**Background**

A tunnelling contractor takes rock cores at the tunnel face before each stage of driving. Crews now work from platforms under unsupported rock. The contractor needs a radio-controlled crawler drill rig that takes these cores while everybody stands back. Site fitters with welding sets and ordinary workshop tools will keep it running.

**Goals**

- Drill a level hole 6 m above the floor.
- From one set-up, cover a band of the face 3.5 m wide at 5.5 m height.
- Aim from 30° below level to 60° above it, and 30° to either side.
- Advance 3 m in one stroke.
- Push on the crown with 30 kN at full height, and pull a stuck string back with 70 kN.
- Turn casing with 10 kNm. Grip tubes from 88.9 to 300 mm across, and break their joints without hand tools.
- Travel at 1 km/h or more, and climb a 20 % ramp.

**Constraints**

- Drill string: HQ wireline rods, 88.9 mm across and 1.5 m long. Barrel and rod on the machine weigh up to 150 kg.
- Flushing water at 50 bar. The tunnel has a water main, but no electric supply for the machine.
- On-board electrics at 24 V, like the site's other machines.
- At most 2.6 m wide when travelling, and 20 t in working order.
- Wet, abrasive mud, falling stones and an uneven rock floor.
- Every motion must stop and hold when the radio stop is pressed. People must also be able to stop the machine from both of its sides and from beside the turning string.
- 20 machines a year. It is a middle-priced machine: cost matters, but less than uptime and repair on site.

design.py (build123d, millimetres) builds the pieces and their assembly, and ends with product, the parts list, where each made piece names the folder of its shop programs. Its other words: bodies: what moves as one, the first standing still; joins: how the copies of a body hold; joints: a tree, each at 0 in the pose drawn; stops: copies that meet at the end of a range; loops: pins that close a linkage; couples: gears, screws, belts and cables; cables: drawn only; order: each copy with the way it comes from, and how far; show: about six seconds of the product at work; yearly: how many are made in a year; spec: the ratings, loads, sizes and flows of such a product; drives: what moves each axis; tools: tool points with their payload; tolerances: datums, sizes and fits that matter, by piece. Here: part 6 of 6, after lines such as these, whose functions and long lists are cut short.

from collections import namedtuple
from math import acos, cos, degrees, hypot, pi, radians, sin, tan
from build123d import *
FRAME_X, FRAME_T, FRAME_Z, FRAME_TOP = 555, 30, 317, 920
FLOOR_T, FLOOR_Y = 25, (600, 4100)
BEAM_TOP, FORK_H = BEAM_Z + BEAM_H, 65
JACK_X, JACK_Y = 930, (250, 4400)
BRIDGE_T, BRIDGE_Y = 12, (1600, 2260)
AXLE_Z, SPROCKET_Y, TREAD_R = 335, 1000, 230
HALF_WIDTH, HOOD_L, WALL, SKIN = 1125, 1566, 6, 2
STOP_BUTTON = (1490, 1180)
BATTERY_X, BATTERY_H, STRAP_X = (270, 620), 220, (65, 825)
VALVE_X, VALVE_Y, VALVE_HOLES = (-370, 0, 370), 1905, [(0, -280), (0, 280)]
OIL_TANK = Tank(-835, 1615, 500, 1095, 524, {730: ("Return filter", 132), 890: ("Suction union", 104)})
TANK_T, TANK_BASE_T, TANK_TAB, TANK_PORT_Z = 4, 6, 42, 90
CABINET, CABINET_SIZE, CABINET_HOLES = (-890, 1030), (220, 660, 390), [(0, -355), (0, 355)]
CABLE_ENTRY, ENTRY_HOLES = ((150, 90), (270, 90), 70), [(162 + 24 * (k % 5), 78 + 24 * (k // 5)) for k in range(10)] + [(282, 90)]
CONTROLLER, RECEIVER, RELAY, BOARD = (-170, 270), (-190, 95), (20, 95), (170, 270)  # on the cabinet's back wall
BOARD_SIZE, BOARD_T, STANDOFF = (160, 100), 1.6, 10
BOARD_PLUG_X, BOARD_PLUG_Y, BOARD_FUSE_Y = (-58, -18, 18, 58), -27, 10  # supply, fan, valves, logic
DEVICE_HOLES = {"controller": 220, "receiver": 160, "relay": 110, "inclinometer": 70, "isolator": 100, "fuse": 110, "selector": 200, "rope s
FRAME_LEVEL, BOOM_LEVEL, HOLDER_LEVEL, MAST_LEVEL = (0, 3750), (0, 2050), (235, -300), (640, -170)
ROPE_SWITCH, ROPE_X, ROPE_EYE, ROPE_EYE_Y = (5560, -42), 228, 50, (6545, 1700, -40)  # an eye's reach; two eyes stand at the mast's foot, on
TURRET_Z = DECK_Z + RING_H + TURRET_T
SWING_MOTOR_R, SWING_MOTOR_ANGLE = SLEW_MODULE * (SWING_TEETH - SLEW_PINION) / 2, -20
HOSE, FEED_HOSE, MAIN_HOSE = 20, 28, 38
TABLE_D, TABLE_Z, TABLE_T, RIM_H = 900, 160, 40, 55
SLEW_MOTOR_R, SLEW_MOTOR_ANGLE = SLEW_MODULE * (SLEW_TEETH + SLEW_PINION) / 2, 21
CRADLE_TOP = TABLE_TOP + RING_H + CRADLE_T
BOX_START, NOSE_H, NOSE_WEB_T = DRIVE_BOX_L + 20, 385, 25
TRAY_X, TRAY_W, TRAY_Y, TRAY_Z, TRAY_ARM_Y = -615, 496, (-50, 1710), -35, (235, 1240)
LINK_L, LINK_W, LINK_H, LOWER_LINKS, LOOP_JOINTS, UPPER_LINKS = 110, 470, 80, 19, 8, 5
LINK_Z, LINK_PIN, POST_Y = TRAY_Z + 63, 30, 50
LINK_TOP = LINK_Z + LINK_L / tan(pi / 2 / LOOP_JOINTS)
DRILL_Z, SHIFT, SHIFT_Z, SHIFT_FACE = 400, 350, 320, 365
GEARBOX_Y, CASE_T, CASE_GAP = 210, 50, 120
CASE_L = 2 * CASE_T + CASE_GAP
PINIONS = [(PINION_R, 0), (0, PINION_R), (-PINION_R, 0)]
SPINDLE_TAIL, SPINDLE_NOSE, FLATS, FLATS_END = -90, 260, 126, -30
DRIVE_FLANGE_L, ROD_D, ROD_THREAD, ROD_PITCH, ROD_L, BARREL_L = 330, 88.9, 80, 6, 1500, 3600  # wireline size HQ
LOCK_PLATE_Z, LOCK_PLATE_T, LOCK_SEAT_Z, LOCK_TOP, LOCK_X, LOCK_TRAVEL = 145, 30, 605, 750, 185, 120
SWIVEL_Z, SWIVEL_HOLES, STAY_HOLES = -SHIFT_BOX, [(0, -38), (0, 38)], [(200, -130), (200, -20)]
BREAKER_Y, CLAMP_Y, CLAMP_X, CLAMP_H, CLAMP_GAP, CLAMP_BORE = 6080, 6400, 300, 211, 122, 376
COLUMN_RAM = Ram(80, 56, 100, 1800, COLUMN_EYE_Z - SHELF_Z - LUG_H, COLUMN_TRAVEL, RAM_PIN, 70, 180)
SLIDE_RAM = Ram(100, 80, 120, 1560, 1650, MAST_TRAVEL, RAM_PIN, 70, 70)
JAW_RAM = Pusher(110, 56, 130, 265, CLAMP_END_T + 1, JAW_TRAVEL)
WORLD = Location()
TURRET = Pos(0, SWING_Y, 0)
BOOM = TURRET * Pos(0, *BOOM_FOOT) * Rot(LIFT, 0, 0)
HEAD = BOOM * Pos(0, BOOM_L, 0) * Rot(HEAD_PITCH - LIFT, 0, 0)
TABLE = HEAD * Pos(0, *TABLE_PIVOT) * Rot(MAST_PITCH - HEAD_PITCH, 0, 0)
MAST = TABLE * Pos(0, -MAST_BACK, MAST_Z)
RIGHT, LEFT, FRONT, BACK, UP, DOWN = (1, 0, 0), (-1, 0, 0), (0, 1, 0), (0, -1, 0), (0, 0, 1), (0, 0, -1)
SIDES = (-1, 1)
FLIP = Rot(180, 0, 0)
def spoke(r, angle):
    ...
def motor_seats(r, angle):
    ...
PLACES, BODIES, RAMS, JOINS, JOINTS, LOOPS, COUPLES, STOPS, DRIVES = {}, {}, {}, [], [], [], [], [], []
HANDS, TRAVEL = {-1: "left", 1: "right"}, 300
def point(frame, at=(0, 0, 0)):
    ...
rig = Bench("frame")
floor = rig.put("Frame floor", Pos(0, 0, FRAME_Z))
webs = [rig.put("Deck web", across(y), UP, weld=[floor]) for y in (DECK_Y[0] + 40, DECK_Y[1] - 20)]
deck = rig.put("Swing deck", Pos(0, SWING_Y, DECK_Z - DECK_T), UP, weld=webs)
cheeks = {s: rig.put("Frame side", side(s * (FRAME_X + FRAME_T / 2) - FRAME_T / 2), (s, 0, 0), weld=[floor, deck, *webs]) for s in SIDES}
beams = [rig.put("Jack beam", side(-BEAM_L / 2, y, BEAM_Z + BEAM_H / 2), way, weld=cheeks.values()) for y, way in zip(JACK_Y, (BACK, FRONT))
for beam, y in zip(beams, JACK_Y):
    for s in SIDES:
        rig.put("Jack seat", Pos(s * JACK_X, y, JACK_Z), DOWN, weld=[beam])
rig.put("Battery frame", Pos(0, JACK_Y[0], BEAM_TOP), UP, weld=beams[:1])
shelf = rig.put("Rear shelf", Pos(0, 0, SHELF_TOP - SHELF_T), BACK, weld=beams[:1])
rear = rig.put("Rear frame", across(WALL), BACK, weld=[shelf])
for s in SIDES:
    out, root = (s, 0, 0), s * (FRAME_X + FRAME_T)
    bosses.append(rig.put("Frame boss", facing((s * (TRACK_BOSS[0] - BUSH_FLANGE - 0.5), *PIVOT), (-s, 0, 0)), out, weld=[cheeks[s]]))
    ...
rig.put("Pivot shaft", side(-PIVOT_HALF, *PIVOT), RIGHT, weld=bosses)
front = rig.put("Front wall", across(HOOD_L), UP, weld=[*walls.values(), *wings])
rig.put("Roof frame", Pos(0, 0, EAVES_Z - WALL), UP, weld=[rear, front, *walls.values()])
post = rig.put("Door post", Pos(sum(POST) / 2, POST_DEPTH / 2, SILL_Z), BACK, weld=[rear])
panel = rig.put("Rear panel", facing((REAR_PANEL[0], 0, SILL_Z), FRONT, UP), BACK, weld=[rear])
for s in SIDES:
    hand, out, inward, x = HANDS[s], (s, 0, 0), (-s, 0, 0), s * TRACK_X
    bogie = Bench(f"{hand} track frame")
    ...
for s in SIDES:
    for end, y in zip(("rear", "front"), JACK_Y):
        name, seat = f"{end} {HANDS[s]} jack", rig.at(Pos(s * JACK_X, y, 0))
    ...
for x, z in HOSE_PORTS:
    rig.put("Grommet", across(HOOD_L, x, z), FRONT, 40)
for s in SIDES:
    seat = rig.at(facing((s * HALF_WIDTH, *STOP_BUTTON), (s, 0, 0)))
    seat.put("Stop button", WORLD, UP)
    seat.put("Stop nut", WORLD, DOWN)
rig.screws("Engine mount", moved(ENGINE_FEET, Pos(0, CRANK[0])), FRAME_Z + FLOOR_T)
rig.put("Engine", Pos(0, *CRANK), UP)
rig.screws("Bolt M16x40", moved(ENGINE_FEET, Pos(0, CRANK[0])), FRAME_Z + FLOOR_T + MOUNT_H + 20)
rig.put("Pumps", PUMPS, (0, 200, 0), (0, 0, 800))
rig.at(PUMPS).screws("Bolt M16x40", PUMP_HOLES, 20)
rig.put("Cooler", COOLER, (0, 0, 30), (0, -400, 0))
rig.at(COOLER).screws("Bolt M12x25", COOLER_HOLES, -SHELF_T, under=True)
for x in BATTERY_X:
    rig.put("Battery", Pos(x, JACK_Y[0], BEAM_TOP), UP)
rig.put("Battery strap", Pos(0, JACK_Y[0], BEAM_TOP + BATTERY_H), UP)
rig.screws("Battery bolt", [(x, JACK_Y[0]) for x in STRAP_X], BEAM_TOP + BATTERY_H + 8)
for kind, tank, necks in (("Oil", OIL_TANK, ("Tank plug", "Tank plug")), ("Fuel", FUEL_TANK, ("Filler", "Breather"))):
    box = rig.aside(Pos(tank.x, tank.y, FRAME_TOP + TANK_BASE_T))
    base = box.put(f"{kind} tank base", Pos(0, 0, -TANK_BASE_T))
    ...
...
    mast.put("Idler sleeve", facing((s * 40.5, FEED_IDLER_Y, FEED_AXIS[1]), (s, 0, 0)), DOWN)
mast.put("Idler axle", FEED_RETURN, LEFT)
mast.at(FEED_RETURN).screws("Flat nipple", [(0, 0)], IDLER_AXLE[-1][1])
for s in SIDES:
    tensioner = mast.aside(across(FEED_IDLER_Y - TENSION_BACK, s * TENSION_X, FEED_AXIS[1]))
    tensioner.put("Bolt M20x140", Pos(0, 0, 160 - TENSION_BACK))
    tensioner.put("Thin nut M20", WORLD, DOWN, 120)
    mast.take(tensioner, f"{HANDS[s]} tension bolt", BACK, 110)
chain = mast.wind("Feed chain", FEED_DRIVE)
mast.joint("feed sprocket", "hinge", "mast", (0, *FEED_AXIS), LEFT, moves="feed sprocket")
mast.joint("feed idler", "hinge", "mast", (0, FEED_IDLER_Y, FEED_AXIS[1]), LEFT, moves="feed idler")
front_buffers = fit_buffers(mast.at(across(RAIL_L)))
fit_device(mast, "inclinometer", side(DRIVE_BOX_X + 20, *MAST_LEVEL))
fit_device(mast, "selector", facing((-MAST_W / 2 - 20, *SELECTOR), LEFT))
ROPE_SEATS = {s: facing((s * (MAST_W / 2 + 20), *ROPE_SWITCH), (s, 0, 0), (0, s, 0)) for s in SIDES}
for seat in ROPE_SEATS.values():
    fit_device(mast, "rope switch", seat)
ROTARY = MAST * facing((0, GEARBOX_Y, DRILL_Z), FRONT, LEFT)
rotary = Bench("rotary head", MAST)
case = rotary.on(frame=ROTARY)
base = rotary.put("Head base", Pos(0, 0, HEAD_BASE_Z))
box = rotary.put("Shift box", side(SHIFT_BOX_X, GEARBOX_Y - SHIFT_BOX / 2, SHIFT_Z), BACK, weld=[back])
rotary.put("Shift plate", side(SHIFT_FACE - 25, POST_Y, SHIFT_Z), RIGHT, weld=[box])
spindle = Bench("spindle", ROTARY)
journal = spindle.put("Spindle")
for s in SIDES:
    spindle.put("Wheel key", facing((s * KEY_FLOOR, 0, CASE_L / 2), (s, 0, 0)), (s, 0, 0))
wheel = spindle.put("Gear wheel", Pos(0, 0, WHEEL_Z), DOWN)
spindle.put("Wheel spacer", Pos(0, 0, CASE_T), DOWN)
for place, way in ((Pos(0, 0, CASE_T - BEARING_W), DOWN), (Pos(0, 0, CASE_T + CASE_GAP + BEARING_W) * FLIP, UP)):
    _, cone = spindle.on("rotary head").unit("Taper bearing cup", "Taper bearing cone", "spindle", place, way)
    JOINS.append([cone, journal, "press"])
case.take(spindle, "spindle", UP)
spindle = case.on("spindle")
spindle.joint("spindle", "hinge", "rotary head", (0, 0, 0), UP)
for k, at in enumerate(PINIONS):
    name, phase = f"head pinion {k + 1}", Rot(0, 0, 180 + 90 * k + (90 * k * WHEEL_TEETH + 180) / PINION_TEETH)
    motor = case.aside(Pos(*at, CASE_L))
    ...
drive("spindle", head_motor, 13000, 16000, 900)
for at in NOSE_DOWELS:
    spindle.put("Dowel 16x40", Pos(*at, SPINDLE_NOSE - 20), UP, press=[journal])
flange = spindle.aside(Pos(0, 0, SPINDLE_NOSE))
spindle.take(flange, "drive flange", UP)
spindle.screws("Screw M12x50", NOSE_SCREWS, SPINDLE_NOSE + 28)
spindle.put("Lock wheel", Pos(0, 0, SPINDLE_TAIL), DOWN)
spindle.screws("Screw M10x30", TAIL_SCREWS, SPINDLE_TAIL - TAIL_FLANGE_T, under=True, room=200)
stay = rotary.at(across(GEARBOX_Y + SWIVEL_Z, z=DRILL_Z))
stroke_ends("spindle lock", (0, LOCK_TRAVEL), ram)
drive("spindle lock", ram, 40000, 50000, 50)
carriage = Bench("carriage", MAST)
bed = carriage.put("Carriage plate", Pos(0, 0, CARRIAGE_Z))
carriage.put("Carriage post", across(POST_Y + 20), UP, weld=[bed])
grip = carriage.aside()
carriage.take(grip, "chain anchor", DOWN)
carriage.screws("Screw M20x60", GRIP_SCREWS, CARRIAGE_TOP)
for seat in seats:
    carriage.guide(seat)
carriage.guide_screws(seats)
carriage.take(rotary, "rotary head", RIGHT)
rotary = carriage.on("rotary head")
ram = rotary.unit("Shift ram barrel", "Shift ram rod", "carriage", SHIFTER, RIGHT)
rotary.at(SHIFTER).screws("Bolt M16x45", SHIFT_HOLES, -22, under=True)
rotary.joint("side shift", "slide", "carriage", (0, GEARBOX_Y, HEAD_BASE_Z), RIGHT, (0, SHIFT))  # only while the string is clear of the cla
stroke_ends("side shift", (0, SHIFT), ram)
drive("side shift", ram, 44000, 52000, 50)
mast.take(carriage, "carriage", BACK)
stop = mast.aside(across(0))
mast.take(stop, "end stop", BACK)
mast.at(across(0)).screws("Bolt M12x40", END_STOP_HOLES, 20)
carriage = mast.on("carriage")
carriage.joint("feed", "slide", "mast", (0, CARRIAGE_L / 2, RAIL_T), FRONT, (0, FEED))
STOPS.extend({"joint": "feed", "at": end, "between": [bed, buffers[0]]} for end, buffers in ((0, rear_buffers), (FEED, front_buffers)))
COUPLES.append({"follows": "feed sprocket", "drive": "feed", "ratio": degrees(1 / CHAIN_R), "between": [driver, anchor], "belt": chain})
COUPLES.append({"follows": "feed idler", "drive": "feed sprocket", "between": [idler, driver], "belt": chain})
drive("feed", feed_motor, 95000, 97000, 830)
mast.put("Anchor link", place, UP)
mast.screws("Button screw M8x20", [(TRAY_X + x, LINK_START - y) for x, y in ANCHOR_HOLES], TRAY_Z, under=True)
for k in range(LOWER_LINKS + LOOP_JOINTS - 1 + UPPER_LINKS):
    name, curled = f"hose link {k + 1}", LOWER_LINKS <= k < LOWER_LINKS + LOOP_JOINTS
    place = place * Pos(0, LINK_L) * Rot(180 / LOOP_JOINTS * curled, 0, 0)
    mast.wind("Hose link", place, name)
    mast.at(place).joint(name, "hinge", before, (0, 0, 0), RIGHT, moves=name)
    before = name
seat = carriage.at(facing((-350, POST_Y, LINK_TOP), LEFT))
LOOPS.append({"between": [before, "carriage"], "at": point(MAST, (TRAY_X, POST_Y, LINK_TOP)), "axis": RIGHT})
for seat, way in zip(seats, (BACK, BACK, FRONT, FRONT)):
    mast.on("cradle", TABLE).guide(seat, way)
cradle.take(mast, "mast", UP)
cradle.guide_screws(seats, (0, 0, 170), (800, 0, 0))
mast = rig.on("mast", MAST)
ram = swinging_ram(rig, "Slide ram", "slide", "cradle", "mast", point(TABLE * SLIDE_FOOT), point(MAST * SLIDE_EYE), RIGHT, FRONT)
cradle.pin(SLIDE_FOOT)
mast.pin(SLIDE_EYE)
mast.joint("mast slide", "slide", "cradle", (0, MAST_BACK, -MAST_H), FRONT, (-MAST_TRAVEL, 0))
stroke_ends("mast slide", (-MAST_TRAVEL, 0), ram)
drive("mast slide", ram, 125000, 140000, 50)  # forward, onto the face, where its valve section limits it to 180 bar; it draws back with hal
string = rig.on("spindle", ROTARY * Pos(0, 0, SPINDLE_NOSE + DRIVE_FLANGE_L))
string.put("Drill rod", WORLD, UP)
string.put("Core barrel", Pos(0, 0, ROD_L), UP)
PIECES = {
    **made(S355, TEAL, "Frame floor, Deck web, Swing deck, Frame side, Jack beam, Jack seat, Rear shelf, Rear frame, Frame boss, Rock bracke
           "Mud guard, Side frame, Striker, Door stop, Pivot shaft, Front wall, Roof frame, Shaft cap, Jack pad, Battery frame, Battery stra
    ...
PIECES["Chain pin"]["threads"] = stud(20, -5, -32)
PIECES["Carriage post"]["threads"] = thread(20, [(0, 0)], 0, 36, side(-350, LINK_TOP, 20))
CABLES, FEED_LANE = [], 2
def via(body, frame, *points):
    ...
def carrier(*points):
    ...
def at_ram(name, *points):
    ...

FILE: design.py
def lay(d, *runs, finish="black rubber"):
    CABLES.append({"d": d, "finish": finish, "through": [[body, [round(v, 1) for v in at]] for run in runs for body, at in run]})


def loom(route, lane, core=HOSE, d=HOSE):
    """One of seven lines that are sleeved together: lane 0 is the core."""
    out, u = [], (route[1][1] - route[0][1]).cross(Vector(UP))
    for k, (body, at) in enumerate(route):
        ahead = (route[min(k + 1, len(route) - 1)][1] - route[max(k - 1, 0)][1]).normalized()
        u = (u - ahead * u.dot(ahead)).normalized()
        a, b = spoke((core + d) / 2 + 1, 60 * lane) if lane else (0, 0)
        out.append((body, at + u * a + ahead.cross(u) * b))
    return out


def port(bank, section, hand):
    """Up out of a valve's work port."""
    x, y, z = VALVE_X[bank] + 28 * hand, VALVE_Y - 210 + 60 * section, FRAME_TOP + BRIDGE_T + 136
    return carrier((x, y, z), (x + 4 * hand, y, z + 50))


def up_the_boom(s):
    """From a bight over the valve banks, which pays out as the boom lowers and swings, along the duct and through the boom."""
    x, z = 4 + s * 36, 597 - s * 5
    return (carrier((s * 440, 1900, 1220), (s * 432, 1785, 1225), (s * 375, 1672, 1230), (s * 255, 1625, 1235), (s * 135, 1672, 1240), (s * 80, 1800, 1240), (s * 72, 2000, 1245))
            + via("boom", BOOM, (s * 50, -250, z + 2), (s * 45, 0, z), (s * 45, 380, z), (s * 45, 700, z), (s * 70, 850, z), (s * 150, 945, 520),
                  (s * 200, 975, 380), (s * 230, 995, 220), (s * 226, 1018, 92), (s * 175, 1058, 7), (s * 90, 1100, 0), (x + s * 5, 1220, 0), (x, 1340, 0), (x, 1480, 0),
                  (x, 1850, 10), (x, 2100, 30), (x, 2220, 8), (s * 42, 2308, -80), (s * 50, 2305, -215), (s * 60, 2200, -400)))


def under_the_holder(s):
    return via("roll", HEAD, (s * 70, 150, -870), (s * 80, 400, -960))


def onto_the_column(s):
    """The loom hangs free from the boom's end to the column, in a bight that pays out for head tilt, roll, column slide and mast tilt; its armoured sleeve is not drawn."""
    bight = [(s * 85, 800, -1080), (s * 85, 1150, -980), (s * 85, 1280, -700), (s * 90, 1130, -400)]
    return via("roll", HEAD, *bight) + via("column", HEAD, (s * 135, 880, -150), (s * 150, 785, 200))


def to_the_table(s):
    return (via("column", HEAD, (s * 150, 770, 800), (s * 165, 790, 1150), (s * 115, 835, 1370), (s * 101, 850, 1470))
            + via("table", TABLE, (s * 102, 215, 38), (s * 85, 120, 93), (s * 44, 48, 157), (s * 38, 30, 230)))


def off_the_cradle(lane):
    """The hoses of rotary head and feed leave through the slot ahead, the others between the guide blocks."""
    if lane == FEED_LANE:
        return via("cradle", TABLE, (-66, 90, CRADLE_TOP - 2), (-63, 210, CRADLE_TOP + 21), (-62, 410, CRADLE_TOP + 18), (-78, 530, CRADLE_TOP - 55), (-190, 630, CRADLE_TOP - 115),
                   (-325, 655, CRADLE_TOP - 70), (-440, 720, CRADLE_TOP + 50))
    if not lane:
        return via("cradle", TABLE, (-35, 70, 320), (-30, 200, CRADLE_TOP + 27), (-30, 420, CRADLE_TOP + 20), (-45, 585, CRADLE_TOP - 50), (-170, 690, CRADLE_TOP - 120),
                   (-320, 710, CRADLE_TOP - 70), (-390, 750, CRADLE_TOP + 100))
    y = 18 + (HOSE + 1) * lane
    return via("cradle", TABLE, (-80, y, CRADLE_TOP - 15), (-140, y, CRADLE_TOP + 13), (-200, y, CRADLE_TOP + 17), (-242, y, CRADLE_TOP + 70),
               (-258, y + 20, CRADLE_TOP + 150), (-320, y + 80, CRADLE_TOP + 190))


def to_the_mast(lane, d=HOSE):
    under_tray = [] if lane in (0, FEED_LANE) else loom(via("mast", MAST, (-350, 1500, -130), (-370, 1750, -130)), lane, MAIN_HOSE)
    return loom(up_the_boom(-1) + under_the_holder(-1) + onto_the_column(-1) + to_the_table(-1), lane, MAIN_HOSE, d) + off_the_cradle(lane) + under_tray

def through_the_chain(lane):
    x = 60 * (lane or 2) - 180
    route = loom(via("mast", MAST, *[(-340, 1880, -125)] * bool(lane), (-330, 1965, -40), (-365, 1985, 85), (-450, 1935, 150)), lane, MAIN_HOSE)
    route += via("mast", MAST, (TRAY_X - x + 30, 1850, 125), (TRAY_X - x, 1770, 66), (TRAY_X - x, 1660, LINK_Z))
    for k, at in enumerate(PLACES["Hose link"]):
        if k % 2 or k >= LOWER_LINKS:
            route += via(f"hose link {k + 1}", at, (x, LINK_L / 2, 0 if k < len(PLACES["Hose link"]) - 1 else 5))
    return route + via("carriage", MAST, (TRAY_X - x, POST_Y - 2, LINK_TOP - 38), (TRAY_X - x, POST_Y + 110, LINK_TOP - 60))


def gather(s, section):
    return port(1 + s, section, -s) + carrier((s * 270, 1830 + 42 * section, 1175), *[(s * x, y + 12 * section, 1205) for x, y in ((235, 2030), (290, 2120), (385, 2120), (438, 2020))])


def at_head(*points):
    return via("rotary head", MAST, *points)


def from_socket(body, frame, seat, x):
    """Out of the socket of an inclinometer."""
    return via(body, frame * seat, (x, -36, 16), (x, -66, 18))


def at_rope_switch(s, x):
    return via("mast", MAST * ROPE_SEATS[s], (x, -36, 70), (x, -60, 70))


def at_encoder(body, motor):
    """On the side of a slewing drive's orbital motor."""
    return via(body, motor, (50, 0, 335))


def at_cabinet(*points):
    return via("frame", Pos(*CABINET, FRAME_TOP), *points)


# Oil runs from the tank through the pumps to the three valve banks, and back through the filter; what the left bank returns passes the cooler first
FILTER = Pos(OIL_TANK.x + OIL_TANK.width / 2, OIL_TANK.y + min(OIL_TANK.ports), FRAME_TOP + TANK_BASE_T + TANK_PORT_Z)
lay(100, carrier((-549, 2505, 1016), (-400, 2497, 988), (-230, 2440, 900), (-90, 2335, 800), (-15, 2205, 725), (0, 2080, 700)))
for x, y in zip(VALVE_X, (1560, 2030, 1840)):
    s = 1 if x >= 0 else -1
    lay(MAIN_HOSE, carrier((s * 65, y, 720), (s * 160, y + 70, 725), (x * 0.5 + s * 170, 2260, 740), (x * 0.85 + s * 70, 2395, 840), (x + s * 25 - 15, 2355, 960), (x - 15, 2265, 990),
                           (x - 25, VALVE_Y + 255, 985)))
    if x >= 0:
        lay(MAIN_HOSE, carrier((x + 30, VALVE_Y + 255, 1025), (x + 5, 2270, 1045), (x - 120, 2345 + x / 10, 1075), (-280, 2360 + x / 10, 1080)), via("frame", FILTER, (108, x / 8 - 20, 25)))
lay(50, carrier((-335, VALVE_Y - 255, 1000), (-328, 1560, 1000), (-380, 1350, 960), (-440, 900, 860), (-430, 420, 760), (-400, 250, 730), (-390, 140, 730)))
lay(50, carrier((-800, 140, 1225), (-790, 300, 1230), (-660, 800, 1200), (-530, 1380, 1170), (-510, 1563, 1165), (-515, 1800, 1170), (-535, 2100, 1175), (-540, 2260, 1148)),
    via("frame", FILTER, (45, -20, 78)))
# The second piston pump also joins the left bank, through a check valve in its inlet, for the spindle's high speed; one section of that bank drives the cooler's fan
lay(MAIN_HOSE, carrier((-65, 1840, 760), (-145, 1910, 765), (-180, 2150, 765), (-235, 2320, 815), (-290, 2365, 925), (-330, 2285, 1010), (VALVE_X[0] + 30, VALVE_Y + 255, 1025)))
lay(HOSE, port(0, 6, -1), carrier((-410, 1970, 1150), (-420, 1750, 1138), (-468, 1563, 1130), (-520, 1200, 1090), (-585, 600, 1045), (-608, 350, 1035), (-610, 255, 1035)))

# Fuel to the engine and back; coolant to the cooler and back
lay(12, carrier((569, 1280, 1016), (480, 1270, 975), (340, 1150, 840), (195, 1100, 740)))
lay(12, carrier((569, 1200, 1016), (500, 1210, 995), (330, 1205, 930), (150, 1170, 930)))
for z, end in ((1180, (-150, 440, 980)), (860, (-195, 450, 700))):
    lay(32, carrier((-365, 140, z), (-350, 260, z), (-300, 400, (z + end[2]) / 2 - 40), end))

# Undercarriage and jacks, from the middle bank
for s in SIDES:
    hand = HANDS[s]
    down = [port(1, 2 * k + (s > 0), s) + carrier((s * 95, y, 1165), (s * 170, y, 1130), (s * 187, y, 930), (s * 235, y, 820))
            for k, y in enumerate(VALVE_Y - 190 + 120 * k + 30 * s for k in range(4))]
    lay(HOSE, down[0], carrier((s * 400, 1550, 790), (s * 490, 1000, 800), (s * 520, 560, 860), (s * 690, 410, 960), (s * 860, 300, 1000), (s * JACK_X, JACK_Y[0], 930)))
    lay(HOSE, down[1], carrier((s * 400, 1790, 720), (s * 570, 1700, 690), (s * 630, 1520, 640)),
        via(f"{hand} track frame", WORLD, (s * 608, 1280, 500), (s * 604, 1110, 385), (s * 632, 1020, AXLE_Z)))
    lay(HOSE, down[2], carrier((s * 420, 1860, 745), (s * 555, 1850, 725), (s * 615, 1950, 760), (s * 606, 2260, 860), (s * 606, 2520, 870)), at_ram(f"{hand} rock", (-s * 45, 85, 215)))
    lay(HOSE, down[3], carrier((s * 400, 2200, 700), (s * 520, 2450, 600), (s * 535, 3000, 580), (s * 530, 3750, 600), (s * 560, 4080, 780), (s * 720, 4260, 960),
                               (s * 870, 4330, 1000), (s * JACK_X, JACK_Y[1], 930)))

# Turret and boom, from the right bank; each hose sags or bows enough for swing and lift
for s in SIDES:
    crossing = carrier((s * 120 + 160, 2290, 1130), (s * 250, 2490, 1030), (s * 300, 2560, 850))
    lay(HOSE, port(2, 7, s), crossing, via("turret", TURRET, (s * 380, -360, 755), (s * 420, -250, 870), (s * 345, -215, 1050), (s * 255, -140, 1090)),
        via("turret", TURRET * motor_seats(SWING_MOTOR_R, SWING_MOTOR_ANGLE)[s < 0], (-80, 0, TURRET_Z + 380)))
    lay(HOSE, port(2, 6, s), carrier((s * 170 + 210, 2260, 1170), (s * 330, 2520, 1090), (s * 480, 2640, 880)),
        via("turret", TURRET, (s * 495, -200, 735), (s * 475, -30, 870), (s * 430, 130, 990), (s * 390, 300, 930)), at_ram(f"{HANDS[s]} lift", (s * 45, 95, 200)))
lay(HOSE, port(2, 5, 1), carrier((490, 2080, 1160), (570, 2220, 1185), (440, 2340, 1210), (200, 2320, 1200)), via("boom", BOOM, (20, -230, 270), (0, 50, 205), (0, 380, 190)), at_ram("tilt", (0, 132, 130)))

# Roll, column, mast tilt, slew and slide: the right loom
TO_THE_HOLDER = up_the_boom(1) + under_the_holder(1)
RIGHT_LOOM = TO_THE_HOLDER + onto_the_column(1)
for lane, s in ((1, 1), (2, -1)):
    lay(HOSE, gather(1, 0), loom(up_the_boom(1)[:-1], lane), via("head", HEAD, (s * 110, 50, -380), (s * 180, 105, -230), (s * 190, 124, -50), (s * 190, 110, 160), (s * 190, 110, 450), (s * 225, 75, 600),
                                                             (s * 264, 135, 640), (s * 264, 225, 640), (s * 310, 292, 636)), at_ram(f"{HANDS[s]} roll", (0, -85, -10)))
lay(HOSE, gather(1, 1), loom(TO_THE_HOLDER, 3), via("roll", HEAD, (110, 660, -880), (110, 750, -700), (95, 680, -560), (70, 640, -470)), at_ram("column", (30, 65, 190)))
lay(HOSE, gather(1, 2), loom(RIGHT_LOOM[:-1], 4), via("column", HEAD, (130, 860, 60)), at_ram("mast tilt", (45, 115, 200)))
lay(HOSE, gather(1, 3), loom(RIGHT_LOOM + to_the_table(1)[:2], 5), via("table", TABLE, (270, 130, -330), (250, 95, -290), (247, 95, -220)))
lay(HOSE, via("table", TABLE, (240, 115, -220), (238, 170, -295), (215, 280, -200), (130, 240, -40), (0, 205, 0), (-130, 240, -40), (-215, 280, -200), (-238, 170, -295), (-240, 115, -220)))
lay(HOSE, gather(1, 4), loom(RIGHT_LOOM + to_the_table(1), 6),
    via("cradle", TABLE, (20, 100, CRADLE_TOP + 5), (0, 220, CRADLE_TOP + 27), (0, 420, CRADLE_TOP + 15), (40, 600, CRADLE_TOP - 70), (110, 800, CRADLE_TOP - 170),
        (120, 1000, CRADLE_TOP - 180)), at_ram("slide", (45, 75, 200)))

# Feed, clamps and rotary head: the left loom
lay(FEED_HOSE, gather(-1, 0), to_the_mast(FEED_LANE, FEED_HOSE), via("mast", MAST, (-445, 1980, -235), (-420, 2190, -208), (-355, 2290, -200), (-245, 2290, -198), (-185, 2160, -195), (-195, 1800, -175),
                                                                     (-230, 1200, -165), (-310, 750, -165), (-360, 540, -165), (-370, 454, -165)))
JAW_PORTS = {(y, s): (s * (CLAMP_X + JAW_RAM.length - 35), y, DRILL_Z - 82) for y in (CLAMP_Y, BREAKER_Y) for s in SIDES}
TO_THE_NOSE = [(-220, 2500, -130), (-165, 2900, -120), (-150, 3400, -120), (-150, 4300, -120), (-165, 5300, -110), (-200, 5900, -90), (-200, 6150, -120)]
lay(HOSE, gather(-1, 1), to_the_mast(1), via("mast", MAST, (-350, 2000, -140), *TO_THE_NOSE, (-185, 6290, -150)))
lay(HOSE, via("mast", MAST, (-215, 6440, -140), (-300, 6435, -120), (-450, 6420, 20), (-528, 6402, 230), JAW_PORTS[CLAMP_Y, -1]))
lay(HOSE, via("mast", MAST, (-530, CLAMP_Y + 10, 318), (-490, 6440, 200), (-300, 6500, 110), (300, 6500, 110), (490, 6440, 200), JAW_PORTS[CLAMP_Y, 1]))
UNDER_THE_NOSE = [(-215, -175), (-280, -230), (-260, -340), (-140, -395), (140, -395), (380, -300)]
for s, run in zip(SIDES, ([(-215, 6380, -140), (-320, 6360, -125)], [(x, 6380, z) for x, z in UNDER_THE_NOSE] + [(480, 6520, -190), (505, 6490, -20)])):
    lay(HOSE, via("mast", MAST, *run, (s * 500, 6270, 0)), via("breaker", MAST, (s * 540, 6120, 170), JAW_PORTS[BREAKER_Y, s]))
lay(HOSE, via("mast", MAST, *[(x, 6330, z) for x, z in UNDER_THE_NOSE], (440, 6240, -150)), at_ram("breaker", (-45, 85, 200)))
HEAD_PORTS = [(-x, GEARBOX_Y + CASE_L + 300, DRILL_Z + y + 66) for x, y in PINIONS]
lay(MAIN_HOSE, port(0, 2, 1)[:1], carrier((-325, 1822, 1135), (-235, 1900, 1215), (-195, 2060, 1240), (-245, 2170, 1240), (-370, 2180, 1235), (-442, 2060, 1228)), to_the_mast(0), through_the_chain(0),
    at_head((-530, 640, 540), (-480, 880, 500), (-355, 965, 480), (-240, 880, 470), HEAD_PORTS[0]))
for (x0, y, z0), (x1, _, z1) in zip(HEAD_PORTS, HEAD_PORTS[1:]):
    lay(32, at_head((x0 + 25, y, z0), (x0 + 50, y + 105, (4 * z0 + z1) / 5), (x1 - 50, y + 105, (z0 + 4 * z1) / 5), (x1 - 25, y, z1)))
lay(HOSE, gather(-1, 3), to_the_mast(3), through_the_chain(3), at_head((-560, 600, 620), (-300, 880, 790), (200, 900, 810), (700, 600, 630), (900, 260, 440), (930, 105, 380)))
lay(HOSE, gather(-1, 4), to_the_mast(4), through_the_chain(4), at_head((-620, 550, 620), (-380, 750, 850), (-100, 560, 1150), (0, 330, 1240), (0, 230, 1245)))

# Flushing water, from the pump to the swivel; and oil to the pump's motor
lay(HOSE, port(0, 5, 1), carrier((-200, 2030, 1135), (150, 2080, 1140), (480, 2150, 1120), (540, 2160, 1085), (610, 2160, 1070)))
lay(HOSE, carrier((720, 1910, 1105), (630, 1925, 1125), (480, 2020, 1140), (150, 2125, 1170), (-200, 2160, 1170), (-400, 2080, 1180)), to_the_mast(5), through_the_chain(5),
    at_head((-700, 270, 490), (-560, 280, 420), (-440, 130, 390), (-400, -170, 390), (-220, -330, 400), (-50, -270, 400), (0, -120, 400)))

# Electrics. Rails: two 12 V batteries in series give 24 V; the alternator charges them with 28 V, 100 A, and the starter takes 400 A, both through the isolator.
# The distribution board takes 24 V, 17 A from the isolator through the main fuse of 50 A, and fuses it: 1.2 A to the speed valve of the cooler's fan; 10 A through the safety relay's contactor to the controller's valve outputs
# (24 sections of 0.8 A, eight at once at most, and the selector) and the engine's stop valve; 5 A to the logic of controller, receiver and engine, and to the sensors.
# Each of the board's leads ends in a keyed plug of a series of its own, and fits one socket only: supply Mini-Fit Sr., fan Mini-Fit Jr., valves Mega-Fit, logic Sabre.
# Each valve section drives one function, and the selector gives one section to clamp, breaker jaws or breaker; the pressure also lifts the spring brake or opens the counterbalance valve.
# The two stop buttons, the two rope switches and the receiver's stop contacts lie in series in the relay's two channels: when one opens, the valves close and every brake holds.
# The sensors hang on three CAN and 24 V cables from the controller: the frame's inclinometer and the swing encoder; the inclinometers of boom and column holder, the slew encoder, its zero switch
# and the two stroke sensors; the feed encoder, the mast's inclinometer and the spindle's speed pickup. The mast's cable also has cores for the selector, and four from the relay to the rope switches.
POLE_Y, POLE_Z = JACK_Y[0] + 52, BEAM_TOP + BATTERY_H + 18
lay(14, carrier((400, POLE_Y, POLE_Z), (408, POLE_Y, POLE_Z + 40), (445, POLE_Y, POLE_Z + 58), (482, POLE_Y, POLE_Z + 40), (490, POLE_Y, POLE_Z)))
lay(14, carrier((750, POLE_Y, POLE_Z), (730, 330, 970), (560, 430, 940), (350, 560, 760), (195, 600, 700)))
lay(14, carrier((-195, 950, 600), (-260, 955, 570), (-420, 960, 440), (-450, 960, FRAME_Z + FLOOR_T)))  # earth strap
lay(14, carrier((140, POLE_Y, POLE_Z), (122, 285, 960), (115, 200, 965), (140, 110, 860), (205, 75, 760), (222, 70, 695)))
lay(14, carrier((222, 100, 695), (190, 110, 765), (40, 150, 800), (-90, 320, 830), (-250, 430, 800), (-270, 800, 750), (-235, 980, 740)))
lay(12, carrier((278, 85, 695), (292, 85, 745), (350, 85, 765), (408, 85, 740), (420, 85, 690)))


def to_cabinet(k):
    """Through the kth hole of the cable entry."""
    y, z = ENTRY_HOLES[k]
    return at_cabinet((210, y, z), (135, y, z), (80, y, z), (30, y - 18, z + 18))


def to_controller(k):
    return to_cabinet(k) + at_cabinet((10, 0, 150), (45, -130 + 8 * k - 50, 158), (72, CONTROLLER[0] - 45 + 9 * k, CONTROLLER[1] - 89))


def to_board(plug):
    y, z = BOARD[0] - BOARD_PLUG_X[plug], BOARD[1] + BOARD_PLUG_Y
    return at_cabinet((0, y, z - 65), (25, y, z - 15), (CABINET_SIZE[0] / 2 - 12 - STANDOFF - BOARD_T, y, z))


def to_relay(y):
    return at_cabinet((5, RELAY[0] + y + 30, 60), (30, RELAY[0] + y, 18), (68, RELAY[0] + y, RELAY[1] - 59))


lay(12, carrier((480, 85, 690), (465, 70, 775), (350, 45, 810), (0, 50, 790), (-250, 200, 790), (-480, 520, 900), (-580, 1080, 975)), to_cabinet(0), to_board(0))
lay(8, carrier((-610, 255, 1000), (-610, 350, 1000), (-640, 900, 980)), to_cabinet(1), to_board(1))
lay(8, to_board(2)[::-1], at_cabinet((0, 110, 110)), to_relay(20))
lay(8, to_board(3)[::-1], at_cabinet((20, 40, 165), (45, -90, 158), (72, CONTROLLER[0] + 52, CONTROLLER[1] - 89)))
lay(8, to_relay(-20)[::-1], at_cabinet((0, -40, 120), (35, -160, 155), (62, CONTROLLER[0] - 52, CONTROLLER[1] - 89)))
lay(6, at_cabinet((62, RECEIVER[0], RECEIVER[1] - 64), (20, RECEIVER[0] - 10, 15), (-10, -230, 80), (20, -230, 155), (60, CONTROLLER[0] - 40, CONTROLLER[1] - 89)))
lay(6, at_cabinet((62, RECEIVER[0] + 25, RECEIVER[1] - 64), (50, -130, 14), (50, -40, 14), (68, RELAY[0] - 10, RELAY[1] - 59)))
for k, s in ((2, -1), (3, 1)):
    far = carrier((950, 1500, 1100), (560, 1510, 1060), (0, 1480, 1120), (-480, 1380, 1060)) if s > 0 else carrier((-950, 1480, 1150), (-700, 1420, 1060))
    lay(6, carrier((s * (HALF_WIDTH - 48), *STOP_BUTTON)), far, to_cabinet(k), to_relay(5 * s))
for k, x in enumerate(VALVE_X):
    run = carrier((x + 100, VALVE_Y - 232, 1000), (x + 100, 1640, 1000)) + carrier(*([(-130, 1618, 1000), (-250, 1600, 1000)] if k == 1 else [(335, 1570, 1000), (200, 1470, 1040)] if k else []))
    lay(10, run, carrier(*([(-290, 1545, 1000)] if k < 2 else []), (-420, 1400, 1010)), to_controller(4 + k))
lay(8, carrier((-195, 850, 650), (-360, 950, 680), (-470, 1130, 880)), to_controller(7))
lay(6, carrier((0, FRAME_LEVEL[1] - 36, FRAME_Z + FLOOR_T + 16), (-60, 3660, 375), (-300, 3600, 400), (-300, 3480, 400), (-330, 3000, 400), (-300, 2450, 400), (-330, 2300, 560), (-440, 1900, 640),
               (-480, 1400, 880)), to_controller(8))
SWING_ENCODER = TURRET * Pos(*spoke(SWING_MOTOR_R, SWING_MOTOR_ANGLE), TURRET_Z) * Rot(0, 0, -90)
SLEW_ENCODER = TABLE * motor_seats(SLEW_MOTOR_R, SLEW_MOTOR_ANGLE)[0] * Pos(0, 0, TABLE_Z) * FLIP

lay(6, from_socket("frame", WORLD, Pos(*FRAME_LEVEL, FRAME_Z + FLOOR_T), 10), carrier((80, 3650, 375), (290, 3605, 400), (295, 3480, 400), (120, 3080, 410)),
    via("turret", TURRET, (0, -90, 540), (0, -110, 690), (10, -200, 785), (25, -370, 800), (120, -450, 830), (235, -380, 900), (285, -220, 960)), at_encoder("turret", SWING_ENCODER))
lay(8, to_controller(10)[::-1], carrier((-420, 1420, 1045), (0, 1440, 1075), (220, 1480, 1065), (280, 1563, 1055), (235, 1690, 1120), (215, 1900, 1185), (320, 2070, 1230), (425, 2030, 1235)),
    up_the_boom(1)[:-1], via("boom", BOOM, (20, 2220, -250)), from_socket("boom", BOOM, BOOM_SENSOR, 10)[::-1])
lay(8, from_socket("boom", BOOM, BOOM_SENSOR, -10), via("boom", BOOM, (10, 2180, -260)), TO_THE_HOLDER[-3:], via("roll", HEAD, (190, 520, -800), (220, 500, -520)),
    from_socket("roll", HEAD, HOLDER_SENSOR, 10)[::-1])
lay(8, from_socket("roll", HEAD, HOLDER_SENSOR, -10), via("roll", HEAD, (235, 505, -480), (150, 560, -525), (85, 584, -500), (72, 584, -455)), at_ram("column", (COLUMN_RAM.tube / 2, 0, 130)))
lay(8, at_ram("column", (COLUMN_RAM.tube / 2, 0, 145)), via("roll", HEAD, (76, 596, -445), (88, 610, -500), (150, 640, -580), (160, 670, -860)), onto_the_column(1), to_the_table(1)[:2],
    via("table", TABLE, (260, 400, -250), (420, 250, -200), (425, 165, -178)), at_encoder("table", SLEW_ENCODER))
lay(8, at_encoder("table", SLEW_ENCODER), via("table", TABLE, (430, 130, -160), (465, 100, -20), (468, 30, 110), (462, -40, 130)))
lay(8, at_encoder("table", SLEW_ENCODER), via("table", TABLE, (420, 180, -165), (300, 330, -100), (130, 270, 10), (70, 200, 65), (55, 110, 115), (20, 50, 170), (10, 30, 240)),
    via("cradle", TABLE, (40, 100, CRADLE_TOP + 5), (25, 220, CRADLE_TOP + 27), (25, 420, CRADLE_TOP + 15), (65, 600, CRADLE_TOP - 70), (135, 800, CRADLE_TOP - 170),
        (140, 1000, CRADLE_TOP - 160), (110, 1140, CRADLE_TOP - 60)), at_ram("slide", (SLIDE_RAM.tube / 2, 0, 130)))
HARNESS = to_controller(9)[::-1] + carrier((-470, 1380, 1085), (-288, 1550, 1055), (-215, 1690, 1130), (-225, 1880, 1165), (-300, 2070, 1180), (-410, 2030, 1200))
FEED_ENCODER = (-370, 420, -115)
lay(10, HARNESS, to_the_mast(6), via("mast", MAST, (-345, 1920, -150), (-280, 1990, -150), (-215, 1900, -140), (-230, 1200, -125), (-320, 750, -120), (-375, 500, -95), FEED_ENCODER))
lay(10, via("mast", MAST, FEED_ENCODER, (-395, 490, -90), (-410, 750, -95), (-410, 1500, -95), (-385, 1760, -110)), through_the_chain(6),
    at_head((-800, 560, 520), (-670, 840, 450), (-450, 760, 410), (-307, 600, 400)))
NOSE_CABLE = [(x + 12, y, z + 18) for x, y, z in TO_THE_NOSE]
lay(6, via("mast", MAST, FEED_ENCODER, (-350, 450, -95), (-320, 600, -90), (-200, 1000, -95), (-160, 1700, -100), *NOSE_CABLE[:-3], (-145, 4900, -100), (-160, 5300, -110), (-200, 5480, -130)), at_rope_switch(-1, 20)[::-1])
lay(6, at_rope_switch(-1, -20), via("mast", MAST, (-215, 5650, -120), *NOSE_CABLE[-2:], (-180, 6320, -65), (-180, 6380, -91)))
lay(6, at_rope_switch(-1, 0), via("mast", MAST, *[(x, 5580, z) for x, z in ((-190, -260), (-130, -325), (130, -325), (190, -260))]), at_rope_switch(1, 0)[::-1])
lay(6, at_cabinet((CABINET_SIZE[0] / 2 - 14, *ENTRY_HOLES[9])), to_cabinet(9)[2:], to_relay(12))
lay(6, via("mast", MAST, FEED_ENCODER, (-330, 500, -100), (-300, 640, -250), (-240, 660, -350), (0, 660, -345), (240, 660, -350), (272, 645, -280), (261, MAST_LEVEL[0], MAST_LEVEL[1] - 36)))

# A trip rope leaves each end of both switches: forward to the mast's foot; back to the bulkhead on the right, and through an eye along the hose tray's outer side on the left
ROPE_END, ROPE_OUT = DEVICE_HOLES["rope switch"] / 2 - 10, TRAY_X - TRAY_W / 2 - ROPE_EYE
ROPES = [[(s * ROPE_X, ROPE_SWITCH[0] + ROPE_END, -ROPE_EYE), (s * ROPE_X, ROPE_EYE_Y[0], -ROPE_EYE)] for s in SIDES]
ROPES.append([(ROPE_X, ROPE_SWITCH[0] - ROPE_END, -ROPE_EYE), (ROPE_X, BOX_START, -ROPE_EYE)])
ROPES.append([(-ROPE_X, ROPE_SWITCH[0] - ROPE_END, -ROPE_EYE), (ROPE_OUT, ROPE_EYE_Y[1], 0)])
ROPES.append([(ROPE_OUT, y, 0) for y in ROPE_EYE_Y[1:]])
for rope in ROPES:
    lay(4, via("mast", MAST, *rope), finish="red plastic")

product = {
    "name": "Tunnel core sampling robot",
    "yearly": 20,
    "pieces": PIECES,
    "bodies": BODIES,
    "joins": JOINS,
    "joints": JOINTS,
    "loops": LOOPS,
    "couples": COUPLES,
    "stops": STOPS,
    "drives": DRIVES,
    "tools": [{"on": "Drive flange-1", "at": point(ROTARY, (0, 0, SPINDLE_NOSE + DRIVE_FLANGE_L)), "payload_kg": 150}],
    "cables": CABLES,
    "order": rig.steps,
    "tolerances": {"together": [["Case wall", "Case lid"], ["Spindle", "Drive flange"]]},
    "show": [
        {"move": {"swing": 16, "lift": -28, "head tilt": 10, "mast tilt": 41, "mast slew": -16, "mast slide": -400, "side shift": 120}, "seconds": 1.6},
        {"move": {"roll": -20, "column slide": 300, "mast slide": 0, "side shift": 0}, "seconds": 1},
        {"move": {"feed": 2100, "spindle": 360}, "seconds": 1.6, "steady": True},
        {"move": {"clamp left jaw": 137, "clamp right jaw": 137, "spindle lock": LOCK_TRAVEL}, "seconds": 0.4}],
    "spec": {
        "grams": 17500000,
        "volts": 24,
        "flows": [{"of": "water", "bar": 50, "bore": 15, "in": point(ROTARY, (0, 0, SWIVEL_Z - 65)), "out": point(string.frame, (0, 0, ROD_L + BARREL_L - 20))}]},
}
